**Background**

Teaching and quality-control laboratories heat and stir liquids in glass beakers all day, often unattended. They need a compact mains hotplate stirrer: a round heated plate, a magnetic stirrer beneath it, and a temperature probe on a stand that dips into the sample. We expect to sell 10,000 a year.

We are a laboratory instrument maker with our own assembly, electrical test and toolroom. Outside suppliers do machining, rubber, castings, springs, circuit boards, glass, sheet metal, printing, mouldings, forgings, coatings and ceramics.

**Goals**

- Take beakers of 50 to 105 mm diameter on a surface flat over at least 115 mm, and carry 10 kg.
- Reach 340 °C at the plate, and heat 1 litre of water from 20 to 95 °C within 30 minutes.
- Stir at any set speed from 100 to 1,400 rpm, for days without attention.
- Bring the probe's tip within 20 mm of the plate in a centred beaker, and lift it clear of a beaker 150 mm tall.
- Warn the user whenever the plate is too hot to touch.

**Constraints**

- Body within 300 x 180 mm, plugs and stand apart; plate no higher than 115 mm above the bench.
- Mass with stand under 3.5 kg.
- Body surface below 65 °C at full heat.
- No single fault may let the plate overheat; once tripped, heating stays off until the unit is switched off.
- 230 V supply; IP21; stable on a 10 degree slope with the stand fitted.
- Wiped with water, detergent and 70% ethanol.
- Mates: IEC 60320 C14 mains inlet, three-pin DIN 41524 probe socket, and an M10 socket for customers' own support rods.
- Factory cost of 110 euros or less.

# The design

## What the numbers ask for

One litre warmed by 75 K in 1,800 s takes 4,190 × 75 / 1,800 = 175 W in the water. A coated plate at 380 °C, my upper setting, radiates 0.9 × 5.67e-8 × (653⁴ − 293⁴) × 0.019 m² = 169 W from top and rim, before convection and losses downward. I choose a 520 W heater.

The conflict is in the height. Magnets must run close under the plate for a firm grip on the stir bar, but the plate is at 380 °C and the body must stay below 65 °C. Every millimetre of insulation above the magnets weakens their hold.

## Choices weighed

| Choice | Taken | Alternative | Why it loses |
|---|---|---|---|
| Hot surface | 1 mm coated stainless dish on a 1.5 mm aluminium spreader | Thick aluminium plate | More conductor in the moving field, so more eddy drag |
| Heater | 1 mm mica disc | Tubular element | Its thickness goes between magnets and bar |
| Drive | Shaded-pole mains motor | Brushless DC motor | Needs a driver and a larger supply; the cost aim decides |
| Magnets | Samarium-cobalt, to 300 °C | Neodymium | Loses strength at lower temperatures, and the magnets lie 5.5 mm under the heater |
| Body | Die-cast aluminium | Folded sheet | The waisted sides and raised seat would need several welded pieces |

The shaded-pole motor has no brushes to wear out in runs of days. It wastes power as heat, so its mounting bosses also lead heat into the casting.

## Nine millimetres from magnet to beaker

From the top down: plate 1, spreader 1.5, heater 1, ceramic felt 2 (squeezed from 3), backing plate 2, air 1.5. The magnet faces therefore run 9 mm below the surface.

Stainless steel spreads heat poorly. The spreader conducts sideways about 20 times as well (225 × 1.5 against 16 × 1). Six radial slits in it, over the magnets' path, reduce eddy currents.

Ten kilograms at the centre bends the 2 mm backing plate about 0.1 mm, taken as a disc supported on the posts' circle. That leaves most of the 1.5 mm gap.

## Holding a plate that grows

Four M4 studs welded under the plate, 51.6 mm from its axis, run down into the cool housing. There, springs pull each with 52 N: 11.6 N/mm × 4.5 mm. A disc spring adds about 120 N at the middle when hot. Together that is 328 N over 12,900 mm², or 25 kPa on the felt, and the springs follow as it settles.

Heated by 360 K, the studs move out 51.6 × 17e-6 × 360 = 0.32 mm. They have 0.5 mm a side in posts, shield and spacers, and radial slots in the housing keep the plate centred.

## Keeping the body cool and dry

Below the backing plate come 7 mm stainless posts, a polished shield and 15 mm steatite spacers. A stud conducts only 16 × 8.8e-6 × 300 / 0.042 = 1 W.

A 62 mm fan on the motor shaft draws air through slots in the base, past the motor, and blows it out under the shield's skirt. Drips leave the plate's rim at 136 mm diameter, land on the skirt, and leave that at 139 mm, well outside the 94 mm raised seat.

The console has one film, unbroken over display and lamps. Under each knob a 2.5 mm collar keeps drips out of the shaft hole.

## Turning the bar at a known speed

Magnet carrier, fan and slotted wheel share the motor shaft. Each hub's set screw enters a shouldered flat, which also sets its height, so assembly needs no gauge. The wheel's 12 slots give 20 pulses a second at 100 rpm, one every 50 ms; whether the speed loop runs steadily on that is to be tested.

## Stopping a runaway

One sensor on the plate controls a triac. A second, on the spreader, is to drop a separate relay through its own comparator at 405 °C, and heating is then to stay off until the unit is switched off. The two sensors' plugs sit 32 mm apart on the control board: in a shared one, a single drip, about 5 mm across, could make both read cold.

At each switch-on the relay is to stay open for a second while the triac is fired. If an optocoupler across the heater then sees mains, a contact has welded, and the triac is to stay off. The program leaves out the boards' small parts, so relay, comparator, optocoupler and warning lamp are not drawn. Heater leads go down a ceramic bush on the left and sensor leads down another on the right, 76 mm apart.

## Getting the probe over a tall beaker

The 190 mm sheath reaches the bottom of a 150 mm beaker with the probe block still above its rim. The rod ends 505 mm above the bench, which lets the tip rise about 195 mm above the plate. The rod's point jams in the floor of the M10 socket, so it needs no lock nut.

## Pieces and processes at 10,000 a year

| Piece | Material | Process | What it asks of the shape |
|---|---|---|---|
| Housing | aluminium A380 | die casting, drilling, tapping, painting | draft, notches open downward |
| Base | steel DC01, 1.5 mm | stamping, bending | holes clear of bends |
| Top plate, heat shield | stainless steel 304 | drawing | rounded edges, opening walls |
| Spreader | aluminium 1050-H14 | stamping | sound webs between holes |
| Backing plate | stainless steel 304 | stamping | sound webs between holes |
| Magnet carrier, slotted wheel | steel DC01 | stamping | separate lips on the carrier |
| Hubs | mild steel S235 | turning, then staking | a soft spigot |
| Centre nut, rod, arm | stainless steel 303 | turning | stock bar, thread run-outs |
| Cross clamp, probe block | aluminium 6061-T6 | sawing, drilling, anodising | one section |
| Knobs; hand knobs | ABS; PA6-GF30 | injection moulding | even walls, draft |
| Films; window and diffuser | PET; PC | die cutting | wide webs |
| Stud springs; feet; circuit boards | stainless steel 304; rubber; FR4 | coiling; moulding; etching | length clear of solid; draft; mains kept apart |

Motor, fan, heater, felt, ceramics, sensors, magnets, display, encoders, switch, sockets and probe are bought. None justifies tooling of its own under the cost aim.

## Building it upside down

1. Weld the studs to the plate, stack the heater pack on it upside down, tighten the centre nut, and add posts, shield and spacers.
2. Fit wheel, motor, fan and magnet rotor to the housing.
3. Lower the housing over the upturned hot top; fit springs and lock nuts from the open underside.
4. Fit control board, window, film and knobs.
5. Wire inlet, rocker, socket and power board on the base.
6. Stand the base on edge on the upturned housing's right-hand sill, connect the leads, close it, and add the feet.
7. Screw in the rod and add clamp, arm and probe.

Step 6 needs long leads, which must be laid clear of the rotor as the base closes.

## Check against the brief

| Target | Verdict |
|---|---|
| Beakers of 50 to 105 mm; flat over 115 mm | Met: 129 mm flat |
| Carries 10 kg | To be tested; backing plate worked, felt not |
| 340 °C; 1 litre in 30 min | To be tested; 520 W fitted |
| 100 to 1,400 rpm for days | To be tested, above all slow running and grip on the bar |
| Probe within 20 mm, and over 150 mm | Met: touches the plate, rises about 195 mm |
| Hot warning | **Missed with the rocker off**: the lamp loses its supply while the plate is still hot; a charge store must keep lamp and plate sensor working, even unplugged, until the plate is safe to touch; its size has to be worked out from their current and the longest cooling, under a full hot beaker |
| Body 300 x 180 mm; plate 115 mm high | Met: 264 x 163 mm; 101 mm |
| Under 3.5 kg | Met: 3.0 kg |
| Body below 65 °C | To be tested |
| Single fault, latching | To be tested: two separate cut-offs intended, their circuit not drawn; it must first be designed and gone through fault by fault |
| IP21; wiping | To be tested |
| 10 degree slope | To be tested; 10 mm to the right of the plate's axis, and 55 mm inside the feet's edge, the centre of gravity could be 55 / tan 10° = 312 mm high |
| 230 V, C14, DIN 41524, M10 | Mates met: bought C14 inlet and three-pin DIN socket, M10 tapped 15.5 mm deep; heater and motor are made for 230 V, the boards' supply is still to be drawn |
| 110 euros | Not costed: pieces, bought parts and assembly must be priced before release; served by the mains motor, stamped stack and bought parts |

Weak spots still open:

- The fan stands still when stirring is off, so heating alone is the worst case for casting and magnets. Their temperatures must be worked out for it; if the casting reaches 65 °C or the magnets pass 300 °C, the motor must keep turning while the plate is hot.
- There is no thermal fuse behind the relay. A welded contact would stay hidden until the triac fails, which is why the relay is to be proved to open at each switch-on. In runs of days that proof comes seldom: a thermal fuse must be added, unless a fault analysis shows that none is needed.
- The tall rod gives leverage. With the weight taken above the plate's axis, and feet only round the base's screws, 50 mm behind it, a pull of about 29 N × 50 / 505 = 3 N at the rod's top would tip the empty unit backwards. A third pair of feet, 72 mm behind the axis, raises that to 29 × 72 / 505 = 4 N. To the right, 3 N is still enough: the feet's edge lies 65 mm out, but the stand draws the weight about 10 mm that way, and 29 × 55 / 505 = 3 N. Even feet at the stern, 92 mm behind the axis, would hold against only 29 × 92 / 505 = 5 N, so the instructions must warn against pulling at the stand, and that is no cure: outriggers must be added with the stand, sized for a pull that the buyer has yet to name. Tipping must then be tested for pulls at the rod from every side.

The charge store and the outriggers are not in the model that follows, and must be added before release.

design.py (build123d, millimetres) builds the pieces and their assembly, and ends with product, the parts list, where each made piece names the folder of its shop programs. Its other words: bodies: what moves as one, the first standing still; joins: how the copies of a body hold; joints: a tree, each at 0 in the pose drawn; after: joints that move first; holds_by: the pair that keeps a setting, or hand, or load; stops: copies that meet at the end of a range; cables: drawn only; order: each copy with the way it comes from, and how far; show: about six seconds of the product at work; comes_out: pulls right out; carries: the load of its use; yearly: how many are made in a year; spec: the ratings, loads, sizes and flows of such a product. Part 1 of 2:

FILE: design.py
"""Round-top digital hotplate stirrer with probe stand. The plate's axis is x = y = 0."""
import math
from functools import cache

from build123d import *


UP = (Align.CENTER, Align.CENTER, Align.MIN)
DOWN = (Align.CENTER, Align.CENTER, Align.MAX)
SIDES = (-1, 1)
FLIP = Rot(180, 0, 0)
CLEAR_M3, CLEAR_M4, NUT_AF = 3.4, 4.5, {3: 5.5, 4: 7}
TAP_DRILL = {3: 2.5, 4: 3.3, 6: 5, 10: 8.5}
PITCH = {3: 0.5, 4: 0.7, 6: 1, 10: 1.5}
EDGE_BREAK = 0.4
DRILL_POINT = 31  # the slope of a 118 degree point

# Housing
WALL = 2.5
DRAFT, DEEP_DRAFT = 2, 1.3
SILL, CREST = 6, 70  # heights of the lower edge, and of the flanks before they are roofed
FLANK = [
    (95, 86, 86.5, 82, 19.5),
    (72, 81, 81.5, 78, 24.5),
    (30, 74.5, 76.5, 74, 32.5),
    (-20, 70.5, 74, 72, 36),
    (-80, 70.5, 73.5, 71.5, 32.5),
    (-125, 73, 75, 72, 25.5),
    (-175, 77.5, 78, 73, 14)]
LINING = [(y, sill - 1.8, sill - 2.4, min(sill - 3.2, crest - WALL), z) for y, sill, _, crest, z in FLANK]
DECK_HALF, EAVES = 63, 97  # half widths of the deck, and of its bevel before the flanks trim it
ROOF = [(95, 66.5, 29.5), (60, 67, 35), (20, 67, 38), (-20, 67, 38), (-55, 65, 35), (-105, 56, 24)]  # y; heights of deck and eaves
STERN = [(92, SILL), (89.5, 51.5), (70, 79.5)]  # y, z up the rear face and its slope
CORNER = [(109, SILL), (106.5, 51.5), (80, 79.5)]  # the same along the diagonal, for the cut corners
RIDGE, SLOPE = (0, -96, 67.5), 28.5
CONSOLE = Location(RIDGE, (SLOPE, 0, 0))  # x across, y up the slope, z out of the panel
NOSE, NOSE_R = -172.5, 300
BUMPER = [(49, -171, 24.5), (85, -166, 28.5)]  # x, y and height of a bumper's face at both ends
EDGE_R, BUMPER_R = 1.5, 0.8
REAR_BAY = (111, 49, 5, 85)  # width, top, corner radius, y of the flange in it
FRONT_BAY = (47, 24, 3, -165)
FRAME_GAP, ROD_RIB_Z = 0.5, 54
SEAT_D, SEAT_Z, SEAT_T = 94, 71, 3
AIR_WAY, AIR_COLLAR = (44, 30), 2  # the fan draws air from the base's vents past the motor and up through here
POSTS, PAD_D = [(x * 36.5, y * 36.5) for x in SIDES for y in SIDES], 14
STUD_SLOT = (6, 4.6)  # radial: the studs move out 0.3 as the plate heats, and it stays centred
SPRING_POCKET, SPRING_SEAT_Z = 10, 67.5
FEET = [(s * x, y) for x, y in ((66, 50), (63, -151)) for s in SIDES]
HEELS = [(s * 66, 72) for s in SIDES]  # feet without screws, against tipping backwards
FOOT_D, FOOT_BORE = 13, 6.5
WIRE_WAYS, LEAD_HOLE = [(s * 38, 0) for s in SIDES], 10  # mains on the left, sensors on the right
HOUSING_EARTH, EARTH_STUD_HOLE = (8, 62, 54), 6
HOUSING_CLIPS = [(s * 54, -50, 54) for s in SIDES]
ROD_AT = (55, 62, 67.5)
ROD_BOSS, ROD_SOCKET, ROD_TAPPED = 18, 18, 15.5  # the socket takes the M10 foot of a laboratory support rod

# Console
OVERLAY = [(66, -4), (71, -68), (0, -78)]  # upper corner, lower corner, middle of the bow
FILM_T = 0.25
OVERLAY_T = 2 * FILM_T
DISPLAY_AT, DISPLAY = (0, -30), (74, 20)
WINDOW, WINDOW_T = (82, 28), 1
LAMPS, LAMP_HOLE = [(s * 21, -50.5) for s in SIDES], 3.3
WARNING_AT, WARNING_R = (0, -62.5), 9
LENS_R = 13
KNOBS = [(s * 41.5, -61) for s in SIDES]
BUSH_HOLE, COLLAR_D, COLLAR_H, COLLAR_HOLE = 8, 13.5, 2.5, 18.5  # a collar under each knob keeps drips out of its hole
KNOB_D, KNOB_H, KNOB_DOME, KNOB_WALL, KNOB_GAP, KNOB_NOTCHES = 28.5, 10, 1.7, 1.8, 1.3, 24
ENCODER_W, ENCODER_DEEP, ENCODER_H, ENCODER_BUSH, ENCODER_BUSH_L, ENCODER_LUG = 12, 13.2, 6.5, 7, 5, 5.6  # EC11
ENCODER_SHAFT, ENCODER_FLAT, ENCODER_FLAT_L, ENCODER_END, PUSH = 6, 4.5, 7, 15, 0.5
KNOB_GRIP, KNOB_PLAY, CRUSH = 6.5, 0.1, 0.15  # depth of the bore; its play a side, and the ribs' reach into the shaft
ENCODER_PINS = [(-2.5, -7.5), (0, -7.5), (2.5, -7.5), (-2.5, 7), (2.5, 7)]
ENCODER_LUGS = [(s * ENCODER_LUG, 0) for s in SIDES]
LAMP_PINS = [(s * 1.27, 0) for s in SIDES]
DISPLAY_PINS = [((k - 2.5) * 2.54, 11.5) for k in range(6)]

# Boards
BOARD_T, BOARD_HOLE = 1.6, 3.2
CONTROL_SIZE, CONTROL_AT, CONTROL_Z = (108, 66), (0, -39), -10.5  # z: its upper face, under the console
CONTROL_NOTCH = (36, 6)  # keeps it 6 clear of the rocker's live tabs
CONTROL_SCREWS = [(s * x, y) for x, y in ((48, -22), (27, -64)) for s in SIDES]
CONTROL_PLUGS = {"link": (-26, -11.5), "plate": (1, -11.5), "probe": (18, -11.5), "guard": (33, -11.5), "pickup": (46, -11.5)}  # one drip can't wet both plate and guard
PLUG_PITCH = 2
POWER_SIZE, POWER_AT, STANDOFF_H = (116, 62), (0, -93), 8
POWER_SCREWS = [(x * 53, POWER_AT[1] + y * 26) for x in SIDES for y in SIDES]
POWER_PLUGS = {"mains": (-34, -71), "motor": (-14, -71), "heater": (6, -71), "link": (26, -119.5)}
TERMINAL_PITCH = 7.5
TRIAC_AT, TRIAC_PINS = (36, -50), [((k - 1) * 5.5, -17) for k in range(3)]  # legs splayed for creepage

# Base
BASE_T, BEND_R, BASE_GAP = 1.5, 1, 0.8
REAR_FLANGE, FRONT_FLANGE = (114, 51), (50, 25)  # width, top
VENTS, VENT = [(x * 8, y) for x in range(-3, 4) for y in (-36, -4, 28)], (3, 26)
BASE_EARTH = (-8, 56)
BASE_CLIPS = {(-45, -142): 90, (-44, -15): 180, (52, -20): 0}  # place: turn
CLIP_BORE, CLIP_T, CLIP_W, CLIP_REACH = 5, 1, 8, 8
STANDOFFS, STANDOFF_D = [*POWER_SCREWS, *BASE_CLIPS], 4.2
INLET_AT, INLET_CUT = (-32.5, 29.5), (27.5, 32)  # x, z; IEC 60320 C14 with fuse drawer
INLET_PINS = {"live": (7, 3, 12), "neutral": (-7, 3, 12), "earth": (0, 7, 15)}  # x, y, length: earth makes first
SOCKET_AT, SOCKET_CUT, SOCKET_SCREWS, SOCKET_HOLE = (30, 32.5), 16, 22, 3.2  # DIN 41524, three pins
SOCKET_PINS, PLUG_D, PLUG_IN, PLUG_L = [(3.5, 0), (-3.5, 0), (0, 3.5)], 13.2, 9, 34
ROCKER_Z, ROCKER_CUT, ROCKER_TILT, ROCKER_TABS = 16.75, (28, 10.5), 8, (0, 9)
LUG_T, LUG_L, LOCK_T, NUT_H = 0.8, 12, 0.9, 3.2

# Hot top
PLATE_D, PLATE_Z, PLATE_H, PLATE_T, PLATE_R, PLATE_FLARE = 135, 101, 11, 1, 3, 3
STACK_D = 128
SPREADER_T, HEATER_T, INSULATION_T, BACKING_T = 1.5, 1, 2, 2  # the felt is 3 thick before it is squeezed
SPREADER_Z = PLATE_Z - PLATE_T - SPREADER_T
HEATER_Z = SPREADER_Z - HEATER_T
INSULATION_Z = HEATER_Z - INSULATION_T
BACKING_Z = INSULATION_Z - BACKING_T
PLATE_EARTH, PLATE_LUG_Z = (-22, 31), 58  # its stud reaches down into the cool housing
STUDS, STUD_L, CENTRE_STUD_L, STUD_FLANGE = [*POSTS, PLATE_EARTH], 50, 8, (5.5, 1)
STUD_HOLE, FLANGE_HOLE = 5, 6.5
SPRING_D, SPRING_WIRE, SPRING_COILS, SPRING_FREE, SPRING_L = 8.5, 1.2, 4, 14.5, 10  # each pulls a corner stud with 52 N
WASHER, LOCK_NUT_H = (9, 4.3, 0.8), 4.2  # the nuts are run on until 2.5 of each stud stands out
DISC, DISC_GAP = (12.5, 6.2, 0.35, 0.8), 0.55  # outside, bore, thickness, free height; in this gap it presses the hot stack's middle with 120 N
CENTRE_NUT_AF, CENTRE_NUT_HEAD, CENTRE_NUT_D, CENTRE_NUT_RELIEF = 8, 1.5, 6, (4.2, 1.5)
CENTRE_NUT_Z = BACKING_Z - DISC_GAP - CENTRE_NUT_HEAD
CENTRE_NUT_H = PLATE_Z - PLATE_T - STUD_FLANGE[1] - CENTRE_NUT_Z
SLITS, SLIT, SLIT_TURN = 6, (2.5, 9, 26), 30  # width, from and to radius: they cut down the magnets' eddy currents
SENSOR, SENSORS = (10, 3, 1), [(28, 3, PLATE_Z - PLATE_T), (28, -3, SPREADER_Z)]  # control on the plate, guard on the spreader
SENSOR_BAY, SENSOR_BAY_AT = (17, 4, 1), (31, 3)
HEATER_WINDOW, HEATER_WINDOW_AT = (30, 21, 3), (32, 0)  # 6 clear of the sensors and their leads
LEAD_BUSH, LEAD_BUSH_FLANGE, LEAD_BUSH_HOLE, LEAD_BORE, LEAD_PITCH = (8, 32), (11, 1.5), 8.4, 2.5, 3.4
SHIELD_D, SHIELD_H, SHIELD_T, SHIELD_R, SHIELD_FLARE = 127, 12, 0.5, 2, 26
SHIELD_SLOT = (52, 29)  # passes over the magnet carrier
SPACER_D, SPACER_H = 9, 15
SHIELD_Z = SEAT_Z + SPACER_H + SHIELD_T
POST_H = BACKING_Z - SHIELD_Z

# Drive
MOTOR_Z, MOTOR_STACK, MOTOR_SHAFT, SHAFT_END = 45, 12, 5, 44.5
MOTOR_STUDS, MOTOR_STUD_L, MOTOR_NUT_Z = [(s * 24, 0) for s in SIDES], 25, 64.5
COIL, COIL_Y = (35, 34, MOTOR_STACK + 22), -35.9
HUB_D, HUB_H, HUB_BORE, HUB_SCREW_L = 14, 6, 5.02, 4
SPIGOT_D, SPIGOT_H, SPIGOT_BORE, RIM_D, RIM_H = 8, 3.4, 5.5, 10.4, 0.65
KEY_AF, KEY_R = 8.1, 0.6  # the hexagon that a staked spigot fills
WHEEL_D, WHEEL_Z, WHEEL_SLOTS, WHEEL_SLOT = 30, 62.2, 12, (2.4, 10.5, 11.5)  # slot: width, from and to radius
CARRIER_T, CARRIER_Z, LIP_H, LIP_R = 1.5, 87.5, 4.5, 0.8
CARRIER_W, CARRIER_L, SIDE_LIP_W, SIDE_LIP_Y = 19, 48, 10, 14
FAN_D, FAN_EYE, FAN_H, FAN_T, FAN_BLADES, FAN_Z = 62, 32, 7, 0.8, 12, CARRIER_Z - HUB_H
NOTCH, NOTCH_Z = (3.1, 0.5), [CARRIER_Z - HUB_H / 2, WHEEL_Z + HUB_H / 2, FAN_Z - HUB_H / 2]  # flats with shoulders: each takes a set screw, and so sets its hub's height
PICKUP, PICKUP_SCREW_R, PICKUP_Z = Rot(0, 0, 55), 33, WHEEL_Z - CARRIER_T / 2 - 2.6
MAGNET, MAGNET_CHAMFER, MAGNET_PLAY = (22, 14, 3), 0.5, 0.2
MAGNET_Y = CARRIER_L / 2 - CARRIER_T - MAGNET_PLAY - MAGNET[1] / 2
CARRIER_SPAN = MAGNET[0] + 2 * (MAGNET_PLAY + CARRIER_T)

# Stand
ROD_D, ROD_L = 10, 438
ROD_THREAD, ROD_DOG = (2, -13), 8  # M10 on the full bar, from and to; a plain point below it
TOMMY_D, TOMMY_Z, TOMMY_TURN = 3, ROD_L - 8, 20  # a cross hole to tighten it by
ARM_D, ARM_L, ARM_THREAD = 8, 220, (6, 11)
PLAY, RELIEF = 0.2, (0.9, 2.5)  # in the bores; depth and width behind a thread
STAND = Location((*ROD_AT[:2], 408), (0, 0, 53))  # at the clamp's rod bore; x along the arm
CLAMP, ARM_Y = (20, 60, 22), -16
BLOCK_W, BLOCK_H, BLOCK_REACH, PROBE_X = 20, 22, 33, -121
PROBE_GRIP, PROBE_TAIL, SHEATH = (9, 51), (7, 78), (4, 190)  # diameter, and length from the grip's seat
PROBE_SEAT, SHEATH_HOLE = -6, 4.5
HAND_D, HAND_H, HAND_WALL, HAND_FLUTES, HAND_SINK = 26, 11, 2.5, 24, 4
HAND_SCREW = (6, 25)
THUMB_SCREW, THUMB_HEAD, THUMB_KNURLS = (4, 8), (16, 3.5), 46  # behind the block


def tan(degrees):
    return math.tan(math.radians(degrees))


def flanks(rows):
    """The waisted sides, scooped below a crease for the fingers."""
    with BuildPart() as body:
        for y, sill, crease, crest, z in rows:
            with BuildSketch(Plane.XZ.offset(-y)):
                Polygon((sill, SILL), (crease, z), (crest, CREST), (-crest, CREST), (-crease, z), (-sill, SILL), align=None)
        loft()
    return body.part


def roof(inset):
    """Bevelled deck and sloping console, wider than the flanks."""
    with BuildPart() as body:
        for y, deck, eaves in ROOF:
            half = [(EAVES, 0), (EAVES, eaves - 1.3 * inset), (DECK_HALF - 0.35 * inset, deck - inset)]
            with BuildSketch(Plane.XZ.offset(-y)):
                Polygon(*half, *[(-x, z) for x, z in half[::-1]], align=None)
        loft()
        y, z = RIDGE[1] - 0.2 * inset, RIDGE[2] - 1.45 * inset
        with BuildSketch(Plane.YZ):
            Polygon((y, z), (y - 90, z - 90 * tan(SLOPE)), (y - 90, 0), (y + z, 0), align=None)
        extrude(amount=90, both=True)
    return body.part


@cache
def ends(inset):
    """Bowed nose, bumpers, rear face and cut corners, wider than the flanks."""
    with BuildPart() as body:
        with Locations((0, NOSE + NOSE_R, 0)):
            r = NOSE_R - inset + SILL * tan(DRAFT)
            Cone(r, r - 75 * tan(DRAFT), 75, align=UP, rotation=(0, 0, 90))
        for s in SIDES:
            for x, y, top in BUMPER:
                with BuildSketch(Plane((s * (x + inset), inset, -inset), x_dir=(0, 1, 0), z_dir=(1, 0, -s * tan(DRAFT)))):
                    Polygon((y, 3), (y + 1, top), (y + 13, top + 6), (y + 13, 3), align=None)
            loft()
        for turn, (low, knee, high) in ((0, STERN), (45, CORNER), (-45, CORNER)):
            with BuildSketch(Plane.YZ.rotated((0, 0, turn))):
                Polygon((low[0] - inset, 0), (low[0] - inset, low[1]), (knee[0] - inset, knee[1] - 0.3 * inset), (high[0] - 1.2 * inset, high[1]), (500, high[1]), (500, 0), align=None)
            extrude(amount=500, both=True, mode=Mode.SUBTRACT)
    return body.part


def overlay_outline():
    (x0, y0), (x1, y1), bow = OVERLAY
    with BuildSketch() as outline:
        with BuildLine():
            Polyline((x1, y1), (x0, y0), (-x0, y0), (-x1, y1))
            ThreePointArc((-x1, y1), bow, (x1, y1))
        make_face()
        fillet(outline.vertices(), 1)
    return outline.sketch


def triangle(radius):
    with BuildSketch() as outline:
        RegularPolygon(radius, 3, rotation=90)
        fillet(outline.vertices(), 1)
    return outline.sketch


def cored(outline, at, depth, rise):
    """An outline at this depth under the console, drawn along the die's pull with draft."""
    place = CONSOLE * Pos(*at, -depth)
    return Solid.make_loft([place * outline.wire(), Pos(0, 0, rise) * place * outline.wire().offset_2d(abs(rise) * tan(4))])


def boss(x, y, z, d, draft=DRAFT):
    """A post that hangs from the roof, with its foot at z."""
    return Pos(x, y, z) * Solid.make_cone(d / 2, d / 2 + (CREST - z) * tan(draft), CREST - z)


def pane(width, height, radius):
    with BuildSketch() as outline:
        RectangleRounded(width, height, radius)
    return outline.sketch


@cache
def housing_outside():
    with BuildPart() as body:
        add(flanks(FLANK))
        add(roof(0), mode=Mode.INTERSECT)
        add(ends(0), mode=Mode.INTERSECT)
        raised = body.edges().filter_by(lambda e: e.center().Z > SILL + 1)
        fillet(raised.filter_by(lambda e: e.center().Z > 45 or e.center().Y > 60), EDGE_R)
        fillet(body.edges().filter_by(lambda e: e.center().Z > SILL + 1 and e.center().Y < -160), BUMPER_R)
        with Locations((0, 0, SEAT_Z)):
            Cone(SEAT_D / 2 + 0.5, SEAT_D / 2, 8, align=DOWN)  # raised seat: spills run round it
            with Locations(*POSTS):
                Cone(PAD_D / 2 + 0.5, PAD_D / 2, 8, align=DOWN)
            with Locations(*MOTOR_STUDS):  # wells for the motor's nuts
                Cone(5.5, 5.8, SEAT_Z - MOTOR_NUT_Z, align=DOWN, mode=Mode.SUBTRACT)
        with BuildSketch(Plane.XY.offset(SEAT_Z)):
            SlotOverall(*(v + 2 * AIR_COLLAR for v in AIR_WAY), rotation=90)
        extrude(amount=AIR_COLLAR, taper=5)
        with BuildSketch(Plane.XY.offset(SPRING_SEAT_Z)):
            with Locations(*[Location(place, math.degrees(math.atan2(*place[::-1]))) for place in POSTS]):
                SlotOverall(*STUD_SLOT)
        extrude(amount=SEAT_Z - SPRING_SEAT_Z + 1, taper=-8, mode=Mode.SUBTRACT)  # their flare leads the studs in
        with Locations(ROD_AT):
            Cone(PAD_D / 2 + 0.5, PAD_D / 2, 3, align=DOWN)
            Cone(3.2, 3.9, ROD_SOCKET, align=DOWN, mode=Mode.SUBTRACT)  # cored for the drill
        for outline, (x, y), depth in ((overlay_outline(), (0, 0), OVERLAY_T), (pane(*WINDOW, 2), DISPLAY_AT, OVERLAY_T + WINDOW_T), (triangle(LENS_R), WARNING_AT, OVERLAY_T + WINDOW_T)):
            lean = depth * tan(SLOPE) / 2  # recesses are wider by what their walls lean
            add(cored(Face(outline.wire().offset_2d(0.2 + lean)), (x, y - lean), depth, 4), mode=Mode.SUBTRACT)
        add([cored(Face(Wire.make_circle(COLLAR_D / 2)), place, -COLLAR_H, -4) for place in KNOBS])
    return body.part


def bay(size, y, depth):
    """A notch in the nose or stern, open downward."""
    width, top, radius, _ = size
    with BuildPart() as notch:
        with BuildSketch(Plane.XZ.offset(-y)) as outline:
            with Locations((0, SILL)):
                Trapezoid(width, top - SILL, 86.5, align=(Align.CENTER, Align.MIN))
            fillet(outline.vertices().group_by(Axis.Y)[-1], radius)
        extrude(amount=-depth)
    return notch.part


@cache
def housing_room():
    """All that the core forms: the room less its bosses, with the bays and openings"""
    with BuildPart() as room:
        add(flanks(LINING))
        add(roof(WALL), mode=Mode.INTERSECT)
        add(ends(WALL), mode=Mode.INTERSECT)
        fillet(room.edges().filter_by(lambda e: e.center().Z > 42), 1)
        with Locations((0, 0, SEAT_Z - SEAT_T)):
            Cone(SEAT_D / 2 - 2, SEAT_D / 2 - WALL, 8, align=DOWN)
            for places, d in ((WIRE_WAYS, LEAD_HOLE), ([PLATE_EARTH], EARTH_STUD_HOLE)):
                with Locations(*places):
                    Cone(d / 2 + 0.2, d / 2, SEAT_T + 0.5, align=UP)
        with BuildSketch(Plane.XY.offset(SEAT_Z - SEAT_T)):
            SlotOverall(*AIR_WAY, rotation=90)
        extrude(amount=SEAT_T + AIR_COLLAR + 0.5, taper=3)
        with Locations(*[(x, y, SPRING_SEAT_Z) for x, y in POSTS]):
            Cone(SPRING_POCKET / 2 + 0.4, SPRING_POCKET / 2, 6, align=DOWN)
        for (width, top, _, y), way in ((REAR_BAY, 1), (FRONT_BAY, -1)):  # frames that the flanges stand behind
            with BuildSketch(Plane.XY.offset(top + 8)):
                with Locations((0, y + way * (10 + FRAME_GAP))):
                    Rectangle(width + 7, 20)
            extrude(amount=SILL - top - 9, taper=1, mode=Mode.SUBTRACT)
            add(bay(REAR_BAY if way > 0 else FRONT_BAY, y - way * 2, way * 12))
        for z, d in ((MOTOR_Z, 9), (MOTOR_NUT_Z - WALL, 15.5)):  # these also lead the motor's heat into the casting
            add([boss(x, y, z, d, DEEP_DRAFT) for x, y in MOTOR_STUDS], mode=Mode.SUBTRACT)
        add([boss(x, y, SILL + BASE_T, 6.5, DEEP_DRAFT) for x, y in FEET], mode=Mode.SUBTRACT)
        add([boss(*HOUSING_EARTH, 9), boss(*ROD_AT[:2], ROD_AT[2] - ROD_SOCKET - 5.5, ROD_BOSS), PICKUP * boss(PICKUP_SCREW_R, 0, PICKUP_Z, 7), *[boss(*place, 7) for place in HOUSING_CLIPS]], mode=Mode.SUBTRACT)
        for x, y in FEET:  # ribs tie these bosses to the flanks
            with BuildSketch(Plane.XY.offset(SILL + 3)):
                with Locations((x + math.copysign(9, x), y)):
                    Rectangle(18, 1.5)
            extrude(amount=CREST - SILL, taper=-DEEP_DRAFT, mode=Mode.SUBTRACT)
        for turn in (0, 90):  # and the rod's boss to flank and stern
            with BuildSketch(Plane.XY.offset(ROD_RIB_Z)):
                with Locations(Location(ROD_AT[:2], turn)):
                    Rectangle(30, 1.8, align=(Align.MIN, Align.CENTER))
            extrude(amount=CREST - ROD_RIB_Z, taper=-DRAFT, mode=Mode.SUBTRACT)
        add([cored(pane(6, 10, 2.5), (x, y - 2), -CONTROL_Z, 10) for x, y in CONTROL_SCREWS], mode=Mode.SUBTRACT)
        add(cored(pane(DISPLAY[0] + 1, DISPLAY[1] + 2, 1.5), (0, DISPLAY_AT[1] + 0.6), 1, -3))
        add(cored(triangle(WARNING_R + 0.6), (0, WARNING_AT[1] + 0.3), 1, -3))
    return room.part


def housing_holes():
    """Mouth, way in, diameter, depth, and thread depth if tapped"""
    return [*[(Pos(x, y, MOTOR_Z), CLEAR_M4, MOTOR_NUT_Z - MOTOR_Z + 2, 0) for x, y in MOTOR_STUDS],
            *[(Pos(x, y, SILL + BASE_T), 3, 10, 8) for x, y in FEET],
            (Pos(HOUSING_EARTH), 4, 10, 8.5), *[(mouth, 3, 7.5, 5.5) for mouth in (PICKUP * Pos(PICKUP_SCREW_R, 0, PICKUP_Z), *map(Pos, HOUSING_CLIPS))],
            (Pos(ROD_AT) * FLIP, ROD_D, ROD_SOCKET, ROD_TAPPED),
            *[(CONSOLE * Pos(x, y, CONTROL_Z), 3, 7.5, 5.5) for x, y in CONTROL_SCREWS],
            *[(CONSOLE * Pos(*at, -OVERLAY_T) * FLIP, LAMP_HOLE, 5, 0) for at in LAMPS],
            *[(CONSOLE * Pos(*at, COLLAR_H) * FLIP, BUSH_HOLE, 9, 0) for at in KNOBS]]


def make_housing():
    with BuildPart() as housing:
        add(housing_outside())
        add(housing_room(), mode=Mode.SUBTRACT)
        for mouth, d, depth, thread in housing_holes():
            with Locations(mouth):
                Cylinder(d / 2, thread or depth, align=UP, mode=Mode.SUBTRACT)
                Cylinder(TAP_DRILL[d] / 2 if thread else d / 2, depth, align=UP, mode=Mode.SUBTRACT)
        with Locations(Pos(ROD_AT) * Pos(0, 0, -ROD_SOCKET)):  # the rod seats in the drill's point
            Cone(0, TAP_DRILL[ROD_D] / 2, TAP_DRILL[ROD_D] / 2 * tan(DRILL_POINT), align=DOWN, mode=Mode.SUBTRACT)
    return housing.part


def base_outline():
    """The floor between the two flanges' bends, with reliefs beside the front one"""
    rear, front = REAR_BAY[3] - BASE_T - BEND_R, FRONT_BAY[3] + BASE_T + BEND_R
    tab = FRONT_FLANGE[0] / 2
    side = [(sill - BASE_GAP, y) for y, sill, *_ in LINING[1:-1]]
    return [(REAR_FLANGE[0] / 2, rear), (REAR_FLANGE[0] / 2, rear - 3), (70, rear - 3), (side[0][0] - 0.5, side[0][1] - 1), *side[1:], (73.3, -161),
            (tab + 3.5, -167), (tab + 3.5, front + 2), (tab, front + 2), (tab, front)]


def make_base():
    with BuildPart() as base:
        half = base_outline()
        with BuildSketch(Plane.XY.offset(SILL)):
            with BuildLine():
                Polyline((0, half[0][1]), *half[:4])
                Spline(*half[3:-4])
                Polyline(*half[-5:], (0, half[-1][1]))
                mirror(about=Plane.YZ)
            make_face()
            with Locations(*VENTS):
                SlotOverall(VENT[1], VENT[0], rotation=90, mode=Mode.SUBTRACT)
            for places, d in ((FEET, CLEAR_M3), (STANDOFFS, STANDOFF_D), ([TRIAC_AT], 3), ([BASE_EARTH], 4)):
                with Locations(*places):
                    Circle(d / 2, mode=Mode.SUBTRACT)
        extrude(amount=BASE_T)
        for (width, top), y, way in ((REAR_FLANGE, REAR_BAY[3], 1), (FRONT_FLANGE, FRONT_BAY[3], -1)):
            outer = BASE_T + BEND_R
            with BuildSketch(Plane.YZ):
                with Locations((y - way * outer, SILL + outer)):
                    Circle(outer)
                    Circle(BEND_R, mode=Mode.SUBTRACT)
                with Locations((y - way * outer / 2, SILL + outer / 2)):
                    Rectangle(outer, outer, mode=Mode.INTERSECT)
                with Locations((y - way * BASE_T / 2, SILL + outer)):
                    Rectangle(BASE_T, top - SILL - outer, align=(Align.CENTER, Align.MIN))
            extrude(amount=width / 2, both=True)
        with BuildSketch(Plane.XZ.offset(-REAR_BAY[3])):
            with Locations(INLET_AT):
                RectangleRounded(*INLET_CUT, 2)
            with Locations(SOCKET_AT):
                Circle(SOCKET_CUT / 2)
                with GridLocations(SOCKET_SCREWS, 0, 2, 1):
                    Circle(SOCKET_HOLE / 2)
        extrude(amount=BASE_T, mode=Mode.SUBTRACT)
        with BuildSketch(Plane.XZ.offset(-FRONT_BAY[3])):
            with Locations((0, ROCKER_Z)):
                RectangleRounded(*ROCKER_CUT, 0.4)
        extrude(amount=-BASE_T, mode=Mode.SUBTRACT)
    return base.part


def dish(top_d, height, flare, radius):
    """A solid upturned dish whose top lies on z = 0."""
    with BuildPart() as body:
        Cone(top_d / 2 + height * tan(flare), top_d / 2, height, align=DOWN)
        fillet(body.edges().group_by(Axis.Z)[-1], radius)
    return body.part


def dish_inside(top_d, height, flare, radius, t):
    return Pos(0, 0, -t) * dish(top_d - 2 * t * tan(45 - flare / 2), height, flare, radius - t)


def make_top_plate():
    with BuildPart() as plate:
        add(dish(PLATE_D, PLATE_H, PLATE_FLARE, PLATE_R))
        add(dish_inside(PLATE_D, PLATE_H, PLATE_FLARE, PLATE_R, PLATE_T), mode=Mode.SUBTRACT)
    return plate.part


def make_heat_shield():
    with BuildPart() as shield:
        add(dish(SHIELD_D, SHIELD_H, SHIELD_FLARE, SHIELD_R))
        add(dish_inside(SHIELD_D, SHIELD_H, SHIELD_FLARE, SHIELD_R, SHIELD_T), mode=Mode.SUBTRACT)
        with BuildSketch():
            RectangleRounded(*SHIELD_SLOT, 2)
            with Locations(*STUDS):
                Circle(STUD_HOLE / 2)
            with Locations(*WIRE_WAYS):
                Circle(LEAD_HOLE / 2)
        extrude(amount=-SHIELD_T, mode=Mode.SUBTRACT)
    return shield.part


def layer(thickness, stud_hole, bush_hole=0):
    """A disc of the stack under the plate, holed for the centre nut, the studs and the lead bushes"""
    with BuildPart() as disc:
        with BuildSketch():
            Circle(STACK_D / 2)
            for places, d in (([(0, 0)], FLANGE_HOLE), (STUDS, stud_hole), (WIRE_WAYS, bush_hole)):
                if d:
                    with Locations(*places):
                        Circle(d / 2, mode=Mode.SUBTRACT)
        extrude(amount=thickness)
    return disc.part


def make_heat_spreader():
    with BuildPart() as spreader:
        add(layer(SPREADER_T, FLANGE_HOLE))
        with BuildSketch():
            with Locations(SENSOR_BAY_AT):
                RectangleRounded(*SENSOR_BAY)
            with PolarLocations((SLIT[1] + SLIT[2]) / 2, SLITS, SLIT_TURN):
                SlotCenterToCenter(SLIT[2] - SLIT[1], SLIT[0])
        extrude(amount=SPREADER_T, mode=Mode.SUBTRACT)
    return spreader.part


def make_heater():
    """Its two leads leave the underside, straight into their bush."""
    with BuildPart() as heater:
        add(layer(HEATER_T, FLANGE_HOLE))
        with BuildSketch():
            with Locations(HEATER_WINDOW_AT):
                RectangleRounded(*HEATER_WINDOW)
        extrude(amount=HEATER_T, mode=Mode.SUBTRACT)
    return heater.part


def make_insulation():
    return layer(INSULATION_T, STUD_HOLE, LEAD_BUSH_FLANGE[0])


def make_backing_plate():
    return layer(BACKING_T, STUD_HOLE, LEAD_BUSH_HOLE)


def make_lead_bush():
    """Its flange lies on the backing plate, at z = 0."""
    with BuildPart() as bush:
        Cylinder(LEAD_BUSH_FLANGE[0] / 2, LEAD_BUSH_FLANGE[1], align=UP)
        Cylinder(LEAD_BUSH[0] / 2, LEAD_BUSH[1], align=DOWN)
        chamfer(bush.edges().group_by(Axis.Z)[0], 0.5)
        with GridLocations(0, LEAD_PITCH, 1, 2):
            Hole(LEAD_BORE / 2)
    return bush.part


def make_sensor():
    with BuildPart() as sensor:
        Box(*SENSOR, align=DOWN)
    return sensor.part


def ring(outer, bore, height):
    with BuildPart() as body:
        Cylinder(outer / 2, height, align=UP)
        Hole(bore / 2)
    return body.part


def hexagon(across, radius=0):
    with BuildSketch() as outline:
        RegularPolygon(across / 2, 6, major_radius=False)
        if radius:
            fillet(outline.vertices(), radius)
    return outline.sketch


def make_centre_nut():
    """Its sleeve is tightened against the stud's flange, so that the disc spring alone loads the stack"""
    with BuildPart() as body:
        extrude(hexagon(CENTRE_NUT_AF), amount=CENTRE_NUT_HEAD)
        Cylinder(CENTRE_NUT_D / 2, CENTRE_NUT_H, align=UP)
        with Locations((0, 0, CENTRE_NUT_H)):
            CounterBoreHole(2, CENTRE_NUT_RELIEF[0] / 2, CENTRE_NUT_RELIEF[1])
    return body.part


def make_disc_spring():
    outer, bore, t, height = DISC
    with BuildPart() as disc:
        with BuildSketch(Plane.XZ):
            Polygon((outer / 2, 0), (outer / 2, t), (bore / 2, height), (bore / 2, height - t), align=None)
        revolve(axis=Axis.Z)
    return disc.part


def make_stud_spring():
    return ring(SPRING_D, SPRING_D - 2 * SPRING_WIRE, SPRING_L)


def make_hub(staked=True):
    """Carrier or wheel lies on z = 0; the spigot is upset into its hexagon and rolled over it."""
    with BuildPart() as hub:
        Cylinder(HUB_D / 2, HUB_H, align=DOWN)
        chamfer(hub.edges().group_by(Axis.Z)[0], EDGE_BREAK)
        if staked:
            extrude(hexagon(KEY_AF, KEY_R), amount=CARRIER_T)
            with Locations((0, 0, CARRIER_T)):
                Cylinder(RIM_D / 2, RIM_H, align=UP)
        else:
            Cylinder(SPIGOT_D / 2, SPIGOT_H, align=UP)
        Cylinder(SPIGOT_BORE / 2, HUB_H, align=UP, mode=Mode.SUBTRACT)
        Hole(HUB_BORE / 2)
        with Locations(Location((0, 0, -HUB_H / 2), (0, 90, 0))):
            Cylinder(1.5, HUB_D, align=UP, mode=Mode.SUBTRACT)
    return hub.part


def channel(span, width):
    """A strip along y with both ends turned up."""
    with BuildPart() as strip:
        with BuildSketch(Plane.YZ) as section:
            Rectangle(span, LIP_H, align=(Align.CENTER, Align.MIN))
            with Locations((0, CARRIER_T)):
                Rectangle(span - 2 * CARRIER_T, LIP_H, align=(Align.CENTER, Align.MIN), mode=Mode.SUBTRACT)
            fillet(section.vertices().group_by(Axis.Y)[1], LIP_R)
            fillet(section.vertices().group_by(Axis.Y)[0], LIP_R + CARRIER_T)
        extrude(amount=width / 2, both=True)
    return strip.part


def make_magnet_carrier():
    """Each magnet lies in a seat of three lips"""
    with BuildPart() as carrier:
        add(channel(CARRIER_L, CARRIER_W))
        with GridLocations(0, 2 * SIDE_LIP_Y, 1, 2):
            add(channel(CARRIER_SPAN, SIDE_LIP_W), rotation=(0, 0, 90))
        fillet(carrier.edges().filter_by(Axis.Z).filter_by(lambda e: e.center().Z < CARRIER_T), LIP_R)
        extrude(hexagon(KEY_AF, KEY_R), amount=CARRIER_T, mode=Mode.SUBTRACT)
    return carrier.part


def make_magnet():
    with BuildPart() as magnet:
        Box(*MAGNET, align=UP)
        chamfer(magnet.edges(), MAGNET_CHAMFER)
    return magnet.part


def make_fan():
    """Blades and boss hang from the disc at z = 0; it blows outward under the heat shield's skirt"""
    with BuildPart() as fan:
        Cylinder(FAN_D / 2, FAN_T, align=DOWN)
        Cylinder(HUB_D / 2, HUB_H, align=DOWN)
        with PolarLocations((FAN_D + FAN_EYE) / 4, FAN_BLADES, 180 / FAN_BLADES):
            Box((FAN_D - FAN_EYE) / 2 - FAN_T, FAN_T, FAN_H, align=DOWN)
        Hole(HUB_BORE / 2)
        with Locations(Location((0, 0, -HUB_H / 2), (0, 90, 0))):
            Cylinder(1.5, HUB_D / 2, align=UP, mode=Mode.SUBTRACT)
    return fan.part


def make_slotted_wheel():
    width, inner, outer = WHEEL_SLOT
    with BuildPart() as wheel:
        with BuildSketch():
            Circle(WHEEL_D / 2)
            add(hexagon(KEY_AF, KEY_R), mode=Mode.SUBTRACT)
            with PolarLocations((inner + outer) / 2, WHEEL_SLOTS):
                SlotCenterToCenter(outer - inner, width, mode=Mode.SUBTRACT)
        extrude(amount=CARRIER_T)
    return wheel.part


def make_motor_frame():
    """Laminations, both bearing brackets and their studs; the front bracket's feet lie on z = 0."""
    with BuildPart() as frame:
        with BuildSketch(Plane.XZ):
            Polygon((-29.5, -2), (-16, -2), (-16, 5), (16, 5), (16, -2), (29.5, -2), (29.5, 0), (18, 0), (18, 7), (-18, 7), (-18, 0), (-29.5, 0), align=None)
        extrude(amount=6.5, both=True)
        with Locations((0, 0, 5)):
            Cylinder(8, 9, align=UP)
        mirror(about=Plane.XY.offset(-2 - MOTOR_STACK / 2))
        with BuildSketch(Plane.XY.offset(-2)):
            with Locations((0, -10)):
                RectangleRounded(61, 64, 4)
            Circle(15, mode=Mode.SUBTRACT)
            with Locations((0, -24)):
                Rectangle(36.6, 11.6, mode=Mode.SUBTRACT)
        extrude(amount=-MOTOR_STACK)
        Hole(MOTOR_SHAFT / 2 + 0.04)
        with Locations(*[(x, y, -MOTOR_STACK - 4) for x, y in MOTOR_STUDS]):
            Cylinder(2, MOTOR_STACK + 4 + MOTOR_STUD_L, align=UP)
            Cylinder(3.5, 2.8, align=DOWN)
    return frame.part


def make_motor_coil():
    with BuildPart() as coil:
        with Locations((0, COIL_Y, -2 - MOTOR_STACK / 2)):
            Box(*COIL)
            fillet(coil.edges().filter_by(Axis.X), 5)
            Box(61, 12.2, MOTOR_STACK, mode=Mode.SUBTRACT)
    return coil.part


def make_motor_rotor():
    with BuildPart() as rotor:
        with Locations((0, 0, -2 - MOTOR_STACK / 2)):
            Cylinder(14.7, MOTOR_STACK + 3)
        with Locations((0, 0, SHAFT_END)):
            Cylinder(MOTOR_SHAFT / 2, SHAFT_END + MOTOR_STACK + 20, align=DOWN)
        with Locations(*[(0, MOTOR_SHAFT / 2, z - MOTOR_Z) for z in NOTCH_Z]):
            Box(MOTOR_SHAFT, 2 * NOTCH[1], NOTCH[0], mode=Mode.SUBTRACT)
    return rotor.part


def make_pickup():
    """Slotted light barrier, about the motor's axis; its ear seats on z = 0."""
    with BuildPart() as pickup:
        with BuildSketch(Plane.XZ):
            Polygon((9.3, -2), (37, -2), (37, 0), (21, 0), (21, 7), (9.3, 7), (9.3, 4.2), (16.5, 4.2), (16.5, 1), (9.3, 1), align=None)
        extrude(amount=3.2, both=True)
        with Locations((PICKUP_SCREW_R, 0)):
            Hole(BOARD_HOLE / 2)
    return pickup.part


def make_overlay():
    """One clear film over display, lamps and warning, pierced only round the knobs' collars."""
    with BuildPart() as overlay:
        with BuildSketch():
            add(overlay_outline())
            with Locations(*KNOBS):
                Circle(COLLAR_HOLE / 2, mode=Mode.SUBTRACT)
        extrude(amount=FILM_T)
    return overlay.part


def make_overlay_backing():
    """The film's adhesive sheet, open where light comes through."""
    with BuildPart() as backing:
        add(make_overlay())
        with BuildSketch():
            with Locations(DISPLAY_AT):
                RectangleRounded(*DISPLAY, 0.5)
            with Locations(*LAMPS):
                Circle(LAMP_HOLE / 2)
            with Locations(WARNING_AT):
                add(triangle(WARNING_R))
        extrude(amount=FILM_T, mode=Mode.SUBTRACT)
    return backing.part


def make_window():
    with BuildPart() as window:
        extrude(pane(*WINDOW, 2), amount=WINDOW_T)
    return window.part


def make_warning_lens():
    """An opal diffuser; the lamp, 9 below it, floods the whole triangle."""
    with BuildPart() as lens:
        extrude(triangle(LENS_R), amount=WINDOW_T)
    return lens.part


def knob_dome(drop):
    radius = (KNOB_D ** 2 / 4 + KNOB_DOME ** 2) / (2 * KNOB_DOME)
    return Location((0, 0, KNOB_H + KNOB_DOME - radius), (90, 0, 0)) * Solid.make_sphere(radius - drop)


def knob_outside():
    with BuildPart() as knob:
        Cone(KNOB_D / 2, KNOB_D / 2 - 0.7, KNOB_H + 3, align=UP)
        add(knob_dome(0), mode=Mode.INTERSECT)
        fillet(knob.edges().filter_by(lambda e: e.bounding_box().min.Z > KNOB_H - 1 and e.length > 2 * KNOB_D), 0.8)
        with Locations((0, 0, KNOB_H - 2.5)):
            with PolarLocations(KNOB_D / 2 - 0.3, KNOB_NOTCHES):
                Cone(0.55, 0.75, 4, align=UP, mode=Mode.SUBTRACT)
        with BuildPart(mode=Mode.SUBTRACT):  # pointer line
            Box(0.6, KNOB_D / 2 - 2, 2 * KNOB_H, align=(Align.CENTER, Align.MIN, Align.MIN))
            add(knob_dome(0.3), mode=Mode.SUBTRACT)
    return knob.part


def knob_room():
    """The hollow round the boss, and its D bore with three crush ribs"""
    end = CONTROL_Z + ENCODER_H + ENCODER_END - KNOB_GAP
    with BuildPart() as room:
        Cone(KNOB_D / 2 - KNOB_WALL, KNOB_D / 2 - KNOB_WALL - 0.7, KNOB_H + 3, align=UP)
        add(knob_dome(KNOB_WALL), mode=Mode.INTERSECT)
        with Locations((0, 0, end - KNOB_GRIP)):
            Cone(4.4, 4.7, KNOB_H, align=UP, mode=Mode.SUBTRACT)
        with BuildSketch(Plane.XY.offset(end)):
            r, flat = ENCODER_SHAFT / 2, ENCODER_FLAT - ENCODER_SHAFT / 2
            Circle(r + KNOB_PLAY)
            with Locations((0, flat + KNOB_PLAY)):
                Rectangle(ENCODER_SHAFT, ENCODER_SHAFT, align=(Align.CENTER, Align.MIN), mode=Mode.SUBTRACT)
        extrude(amount=-KNOB_GRIP, taper=-0.7)
        with BuildSketch(Plane.XY.offset(end)):  # sharp, so that they crush before the boss is strained
            with Locations((0, flat + 0.6 - CRUSH), *PolarLocations(r + 0.6 - CRUSH, 2, 210, 240).local_locations):
                RegularPolygon(0.6, 4)
        extrude(amount=-KNOB_GRIP, taper=0.5, mode=Mode.SUBTRACT)
    return room.part


def make_knob():
    with BuildPart() as knob:
        add(knob_outside())
        add(knob_room(), mode=Mode.SUBTRACT)
    return knob.part


def offsets(places, pins):
    return [(x + u, y + v) for x, y in places for u, v in pins]


def make_control_board():
    with BuildPart() as board:
        with BuildSketch() as outline:
            with Locations(CONTROL_AT):
                Rectangle(*CONTROL_SIZE)
                with Locations((0, (CONTROL_NOTCH[1] - CONTROL_SIZE[1]) / 2)):
                    Rectangle(*CONTROL_NOTCH, mode=Mode.SUBTRACT)
            fillet(outline.vertices(), 2)
            for places, d in ((CONTROL_SCREWS, BOARD_HOLE), (offsets(KNOBS, ENCODER_PINS) + offsets([DISPLAY_AT], DISPLAY_PINS), 1), (offsets(LAMPS, LAMP_PINS), 0.9)):
                with Locations(*places):
                    Circle(d / 2, mode=Mode.SUBTRACT)
            with Locations(*offsets(KNOBS, ENCODER_LUGS)):
                SlotOverall(2.8, 1.5, rotation=90, mode=Mode.SUBTRACT)
        extrude(amount=BOARD_T)
    return board.part


def make_power_board():
    with BuildPart() as board:
        with BuildSketch():
            with Locations(POWER_AT):
                RectangleRounded(*POWER_SIZE, 2)
            for places, d in ((POWER_SCREWS, BOARD_HOLE), (offsets([TRIAC_AT], TRIAC_PINS), 1.2)):
                with Locations(*places):
                    Circle(d / 2, mode=Mode.SUBTRACT)
        extrude(amount=BOARD_T)
    return board.part


def make_encoder_body():
    with BuildPart() as body:
        Box(ENCODER_W - 0.8, ENCODER_DEEP, ENCODER_H, align=DOWN)
        chamfer(body.edges().filter_by(Axis.Z), 0.8)
        Box(ENCODER_W, 9, 1, align=DOWN)  # the steel frame, folded down at both sides
        with Locations(*[(s * (ENCODER_W / 2 - 0.3), 0, 0) for s in SIDES]):
            Box(0.6, 5, ENCODER_H - 1, align=DOWN)
        with Locations(*[(s * ENCODER_LUG, 0, -ENCODER_H + 2) for s in SIDES]):
            Box(0.6, 2.1, 5, align=DOWN)  # lugs through the board
        for x, y in ENCODER_PINS:
            side = math.copysign(1, y)
            with Locations((x, y - side * 1.3, -ENCODER_H + 1.5)):
                Box(0.8, 3, 0.4)
            with Locations((x, y, -ENCODER_H + 1.7)):
                Box(0.8, 0.4, 5.2, align=DOWN)
        Cylinder(ENCODER_BUSH / 2, ENCODER_BUSH_L, align=UP)
        chamfer(body.edges().group_by(Axis.Z)[-1], 0.4)
        with Locations((0, 0, -3)):
            Cylinder(2.55, ENCODER_BUSH_L + 3, align=UP, mode=Mode.SUBTRACT)
    return body.part


def make_encoder_shaft():
    shoulder = ENCODER_BUSH_L + 0.55
    with BuildPart() as shaft:
        with Locations((0, 0, -2.4)):
            Cylinder(2.5, shoulder + 3, align=UP)  # the neck that runs in the bush
        with Locations((0, 0, shoulder)):
            Cylinder(ENCODER_SHAFT / 2, ENCODER_END - shoulder, align=UP)
        chamfer(shaft.edges().group_by(Axis.Z)[-1], 0.5)
        with Locations((0, ENCODER_FLAT - ENCODER_SHAFT / 2, ENCODER_END - ENCODER_FLAT_L)):
            Box(ENCODER_SHAFT, ENCODER_SHAFT, ENCODER_FLAT_L, align=(Align.CENTER, Align.MIN, Align.MIN), mode=Mode.SUBTRACT)
    return shaft.part


def make_display():
    with BuildPart() as display:
        Box(DISPLAY[0] + 6, DISPLAY[1] + 6, 7, align=UP)
        with Locations(*DISPLAY_PINS):
            Box(0.6, 0.6, 3.5, align=DOWN)
    return display.part


def make_lamp():
    with BuildPart() as lamp:
        Cylinder(1.5, -OVERLAY_T - CONTROL_Z, align=UP)
        fillet(lamp.edges().group_by(Axis.Z)[-1], 1.2)
        Cylinder(2, 6.5, align=UP)  # spacer
        with Locations(*LAMP_PINS):
            Box(0.5, 0.5, 3.5, align=DOWN)
    return lamp.part


def make_triac():
    """TO-220, lying on z = 0 about its screw, with its legs splayed and bent up through the board."""
    with BuildPart() as triac:
        with Locations((0, 2.8, 0)):
            Box(10.2, 15.5, 1.3, align=(Align.CENTER, Align.MAX, Align.MIN))
        with Locations((0, -3.6, 0)):
            Box(10.2, 9.1, 4.5, align=(Align.CENTER, Align.MAX, Align.MIN))
        Hole(1.85)
        for root, (x, y) in zip((-2.54, 0, 2.54), TRIAC_PINS):
            with BuildSketch(Plane.XY.offset(2.4)):
                Polygon((root - 0.4, -12), (x - 0.4, y - 0.25), (x + 0.4, y - 0.25), (x + 0.4, y + 0.25), (root + 0.4, -12), align=None)
            extrude(amount=0.5, dir=(0, 0, 1))
            with Locations((x, y, 2.4)):
                Box(0.8, 0.5, 7.5, align=UP)
    return triac.part


def make_inlet():
    """The flange's back lies on z = 0; the cord plugs in from +z."""
    with BuildPart() as inlet:
        extrude(pane(31, 36, 3), amount=3)
        extrude(pane(INLET_CUT[0] - 0.4, INLET_CUT[1] - 0.4, 2.3), amount=-24)
        with BuildSketch(Plane.XY.offset(3)):
            Polygon((-12.3, -3.3), (12.3, -3.3), (12.3, 8.3), (7.3, 13.3), (-7.3, 13.3), (-12.3, 8.3), align=None)
        extrude(amount=-16.5, mode=Mode.SUBTRACT)
        for x, y, length in INLET_PINS.values():
            with Locations((x, y, -13.5)):
                Box(2, 4, length, align=UP)
            with Locations((x, y, -24)):
                Box(0.8, 6.3, 8, align=DOWN)
        with BuildSketch(Plane.XZ):  # snaps
            edge = INLET_CUT[0] / 2
            Polygon((edge - 0.5, -BASE_T - 0.1), (edge - 0.5, -BASE_T - 7), (edge + 1, -BASE_T - 0.1), align=None)
            mirror(about=Plane.YZ)
        extrude(amount=4, both=True)
        with BuildSketch(Plane.XY.offset(3)):  # fuse drawer
            with Locations((0, -10.2)):
                Rectangle(24, 8)
                Rectangle(23, 7, mode=Mode.SUBTRACT)
            with Locations((0, -7.2)):
                Rectangle(7, 2)
        extrude(amount=-1.5, mode=Mode.SUBTRACT)
    return inlet.part


def make_probe_socket():
    with BuildPart() as socket:
        with BuildSketch():
            Circle(9.5)
            with GridLocations(SOCKET_SCREWS, 0, 2, 1):
                Circle(3.3)
            make_hull()
        extrude(amount=1)
        Cylinder(SOCKET_CUT / 2 - 0.2, 11, align=DOWN)
        with BuildSketch(Plane.XY.offset(1)):
            Circle(PLUG_D / 2 + 0.02)
        extrude(amount=-PLUG_IN, mode=Mode.SUBTRACT)
        with GridLocations(SOCKET_SCREWS, 0, 2, 1):
            Hole(SOCKET_HOLE / 2)
        with Locations(*SOCKET_PINS):
            with Locations((0, 0, -11)):
                Box(0.5, 2, 5, align=DOWN)
    return socket.part


def make_probe_plug():
    with BuildPart() as plug:
        Cylinder(PLUG_D / 2, PLUG_IN, align=DOWN)
        Cone(7.8, 7, PLUG_L - 10, align=UP)
        Cone(5.5, 3, PLUG_L, align=UP)
    return plug.part


def make_rocker_frame():
    length, width = ROCKER_CUT
    with BuildPart() as frame:
        extrude(pane(length + 3, width + 2.5, 1), amount=1.5)
        Box(length - 0.3, width - 0.3, 14, align=DOWN)
        with BuildSketch(Plane.XZ):  # snaps
            Polygon((length / 2 - 0.2, -BASE_T), (length / 2 - 0.2, -8), (length / 2 + 0.55, -BASE_T - 0.1), align=None)
            mirror(about=Plane.YZ)
        extrude(amount=2.3, both=True)
        with Locations((0, 0, -6)):
            Box(length - 2.3, width - 1.7, 10, align=UP, mode=Mode.SUBTRACT)
        with Locations(Rot(90, 0, 0)):
            Cylinder(0.65, width - 0.8, mode=Mode.SUBTRACT)
        with Locations(*[(x, 0, -14) for x in ROCKER_TABS]):
            Box(0.8, 4.8, 7, align=DOWN)
    return frame.part


def make_rocker():
    reach, width = ROCKER_CUT[0] / 2 - 1.4, ROCKER_CUT[1]
    with BuildPart() as rocker:
        with BuildSketch(Plane.XZ):
            Circle(reach)
            Polygon((0, 1.8), (-reach, 1.8 + reach * tan(ROCKER_TILT)), (-reach, -3), (reach, -3), (reach, 1.8 + reach * tan(ROCKER_TILT)), align=None, mode=Mode.INTERSECT)
        extrude(amount=width / 2 - 1, both=True)
        with Locations(Rot(90, 0, 0)):
            Cylinder(0.6, width - 0.9)
    return rocker.part


def make_foot():
    """A self-adhesive ring; four of them lie round the heads of the base screws"""
    with BuildPart() as foot:
        Cone(FOOT_D / 2, FOOT_D / 2 - 0.2, SILL, align=UP)
        Cone(FOOT_BORE / 2, FOOT_BORE / 2 + 0.1, SILL, align=UP, mode=Mode.SUBTRACT)
        fillet(foot.edges().group_by(Axis.Z)[-1], 0.5)
    return foot.part


def make_cable_clip():
    """A P-clip about its screw, drawn closed; the leads run along y."""
    with BuildPart() as clip:
        with BuildSketch(Plane.XZ):
            with Locations((CLIP_REACH, 0)):
                Rectangle(CLIP_REACH + CLIP_W / 2, 2 * CLIP_T, align=(Align.MAX, Align.MIN))
            with Locations((CLIP_REACH, CLIP_BORE / 2 + CLIP_T)):
                Circle(CLIP_BORE / 2 + CLIP_T)
                Circle(CLIP_BORE / 2, mode=Mode.SUBTRACT)
        extrude(amount=CLIP_W / 2, both=True)
        Hole(CLEAR_M3 / 2)
    return clip.part

def make_earth_lug():
    """The ring lies on z = 0; the barrel points along +x."""
    with BuildPart() as lug:
        add(ring(8, 4.3, LUG_T))
        with Locations((3, 0, 0)):
            Box(5, 3.2, LUG_T, align=(Align.MIN, Align.CENTER, Align.MIN))
        with Locations(Location((7, 0, 1.7), (0, 90, 0))):
            Cylinder(1.7, LUG_L - 7, align=UP)
    return lug.part


def rod_point():
    """Radius and height, from the blunt tip up to the thread."""
    apex = -ROD_SOCKET - TAP_DRILL[ROD_D] / 2 * tan(DRILL_POINT)
    return [*[(r, apex + r * tan(DRILL_POINT)) for r in (ROD_DOG / 4, ROD_DOG / 2)], (ROD_DOG / 2, ROD_THREAD[1] - (ROD_D - ROD_DOG) / 2), (ROD_D / 2, ROD_THREAD[1])]


def make_rod():
    """It has no neck: it is screwed in until its point jams in the socket's floor."""
    with BuildPart() as bar:
        with BuildSketch(Plane.XZ):
            Polygon((0, rod_point()[0][1]), *rod_point(), (ROD_D / 2, ROD_L), (0, ROD_L), align=None)
        revolve(axis=Axis.Z)
        chamfer(bar.edges().group_by(Axis.Z)[-1], EDGE_BREAK)
        with Locations(Location((0, 0, TOMMY_Z), (0, 90, 0))):
            Hole(TOMMY_D / 2)
    return bar.part


def make_arm():
    """A bright bar standing on its shoulder, with a threaded end and a relief below it."""
    m, reach = ARM_THREAD
    with BuildPart() as bar:
        Cylinder(ARM_D / 2, ARM_L, align=UP)
        chamfer(bar.edges().group_by(Axis.Z)[-1], EDGE_BREAK)
        Cylinder(m / 2 - RELIEF[0], RELIEF[1], align=DOWN)
        with Locations((0, 0, -RELIEF[1])):
            Cylinder(m / 2, reach - RELIEF[1], align=DOWN)
        chamfer(bar.edges().group_by(Axis.Z)[0], RELIEF[0])
    return bar.part


def make_cross_clamp():
    """The rod's bore is the z axis; the arm's lies along x."""
    with BuildPart() as clamp:
        with BuildSketch(Plane.XZ.offset(-ARM_Y / 2)):
            RectangleRounded(CLAMP[0], CLAMP[2], 1)
        extrude(amount=CLAMP[1] / 2, both=True)
        Hole((ROD_D + PLAY) / 2)
        with Locations(Location((0, ARM_Y, 0), (0, 90, 0))):
            Hole((ARM_D + PLAY) / 2)
        with Locations(Rot(-90, 0, 0), Location((0, ARM_Y, 0), (90, 0, 0))):
            Cylinder(HAND_SCREW[0] / 2, CLAMP[1], align=UP, mode=Mode.SUBTRACT)
    return clamp.part


def make_probe_block():
    """The probe's bore is the z axis; the arm screws in along x."""
    with BuildPart() as block:
        with BuildSketch() as outline:
            Circle(BLOCK_W / 2)
            Rectangle(BLOCK_REACH, BLOCK_W, align=(Align.MIN, Align.CENTER))
            fillet(outline.vertices().group_by(Axis.X)[-1], 1)
        extrude(amount=BLOCK_H / 2, both=True)
        Hole(SHEATH_HOLE / 2)
        with Locations((0, 0, PROBE_SEAT)):
            bore = (PROBE_GRIP[0] + PLAY) / 2
            Cylinder(bore, BLOCK_H, align=UP, mode=Mode.SUBTRACT)
            Cone(0, bore, bore * tan(DRILL_POINT), align=DOWN, mode=Mode.SUBTRACT)  # the drill's point centres the grip
        with Locations(Location((BLOCK_REACH, 0, 0), (0, -90, 0))):
            Cylinder(ARM_THREAD[0] / 2, ARM_THREAD[1] + 2, align=UP, mode=Mode.SUBTRACT)
            Cylinder(TAP_DRILL[ARM_THREAD[0]] / 2, ARM_THREAD[1] + 4, align=UP, mode=Mode.SUBTRACT)
        with Locations(Rot(-90, 0, 0)):  # lock screw
            Cylinder(THUMB_SCREW[0] / 2, BLOCK_W, align=UP, mode=Mode.SUBTRACT)
    return block.part


def make_probe():
    with BuildPart() as probe:
        Cylinder(SHEATH[0] / 2, SHEATH[1], align=DOWN)
        fillet(probe.edges().group_by(Axis.Z)[0], 1.5)
        Cylinder(PROBE_GRIP[0] / 2, PROBE_GRIP[1], align=UP)
        chamfer(probe.edges().group_by(Axis.Z)[-1], 0.9)
        Cylinder(PROBE_TAIL[0] / 2, PROBE_TAIL[1], align=UP)
        Cone(0, PROBE_GRIP[0] / 2, PROBE_GRIP[0] / 2 * tan(DRILL_POINT), align=DOWN)
    return probe.part
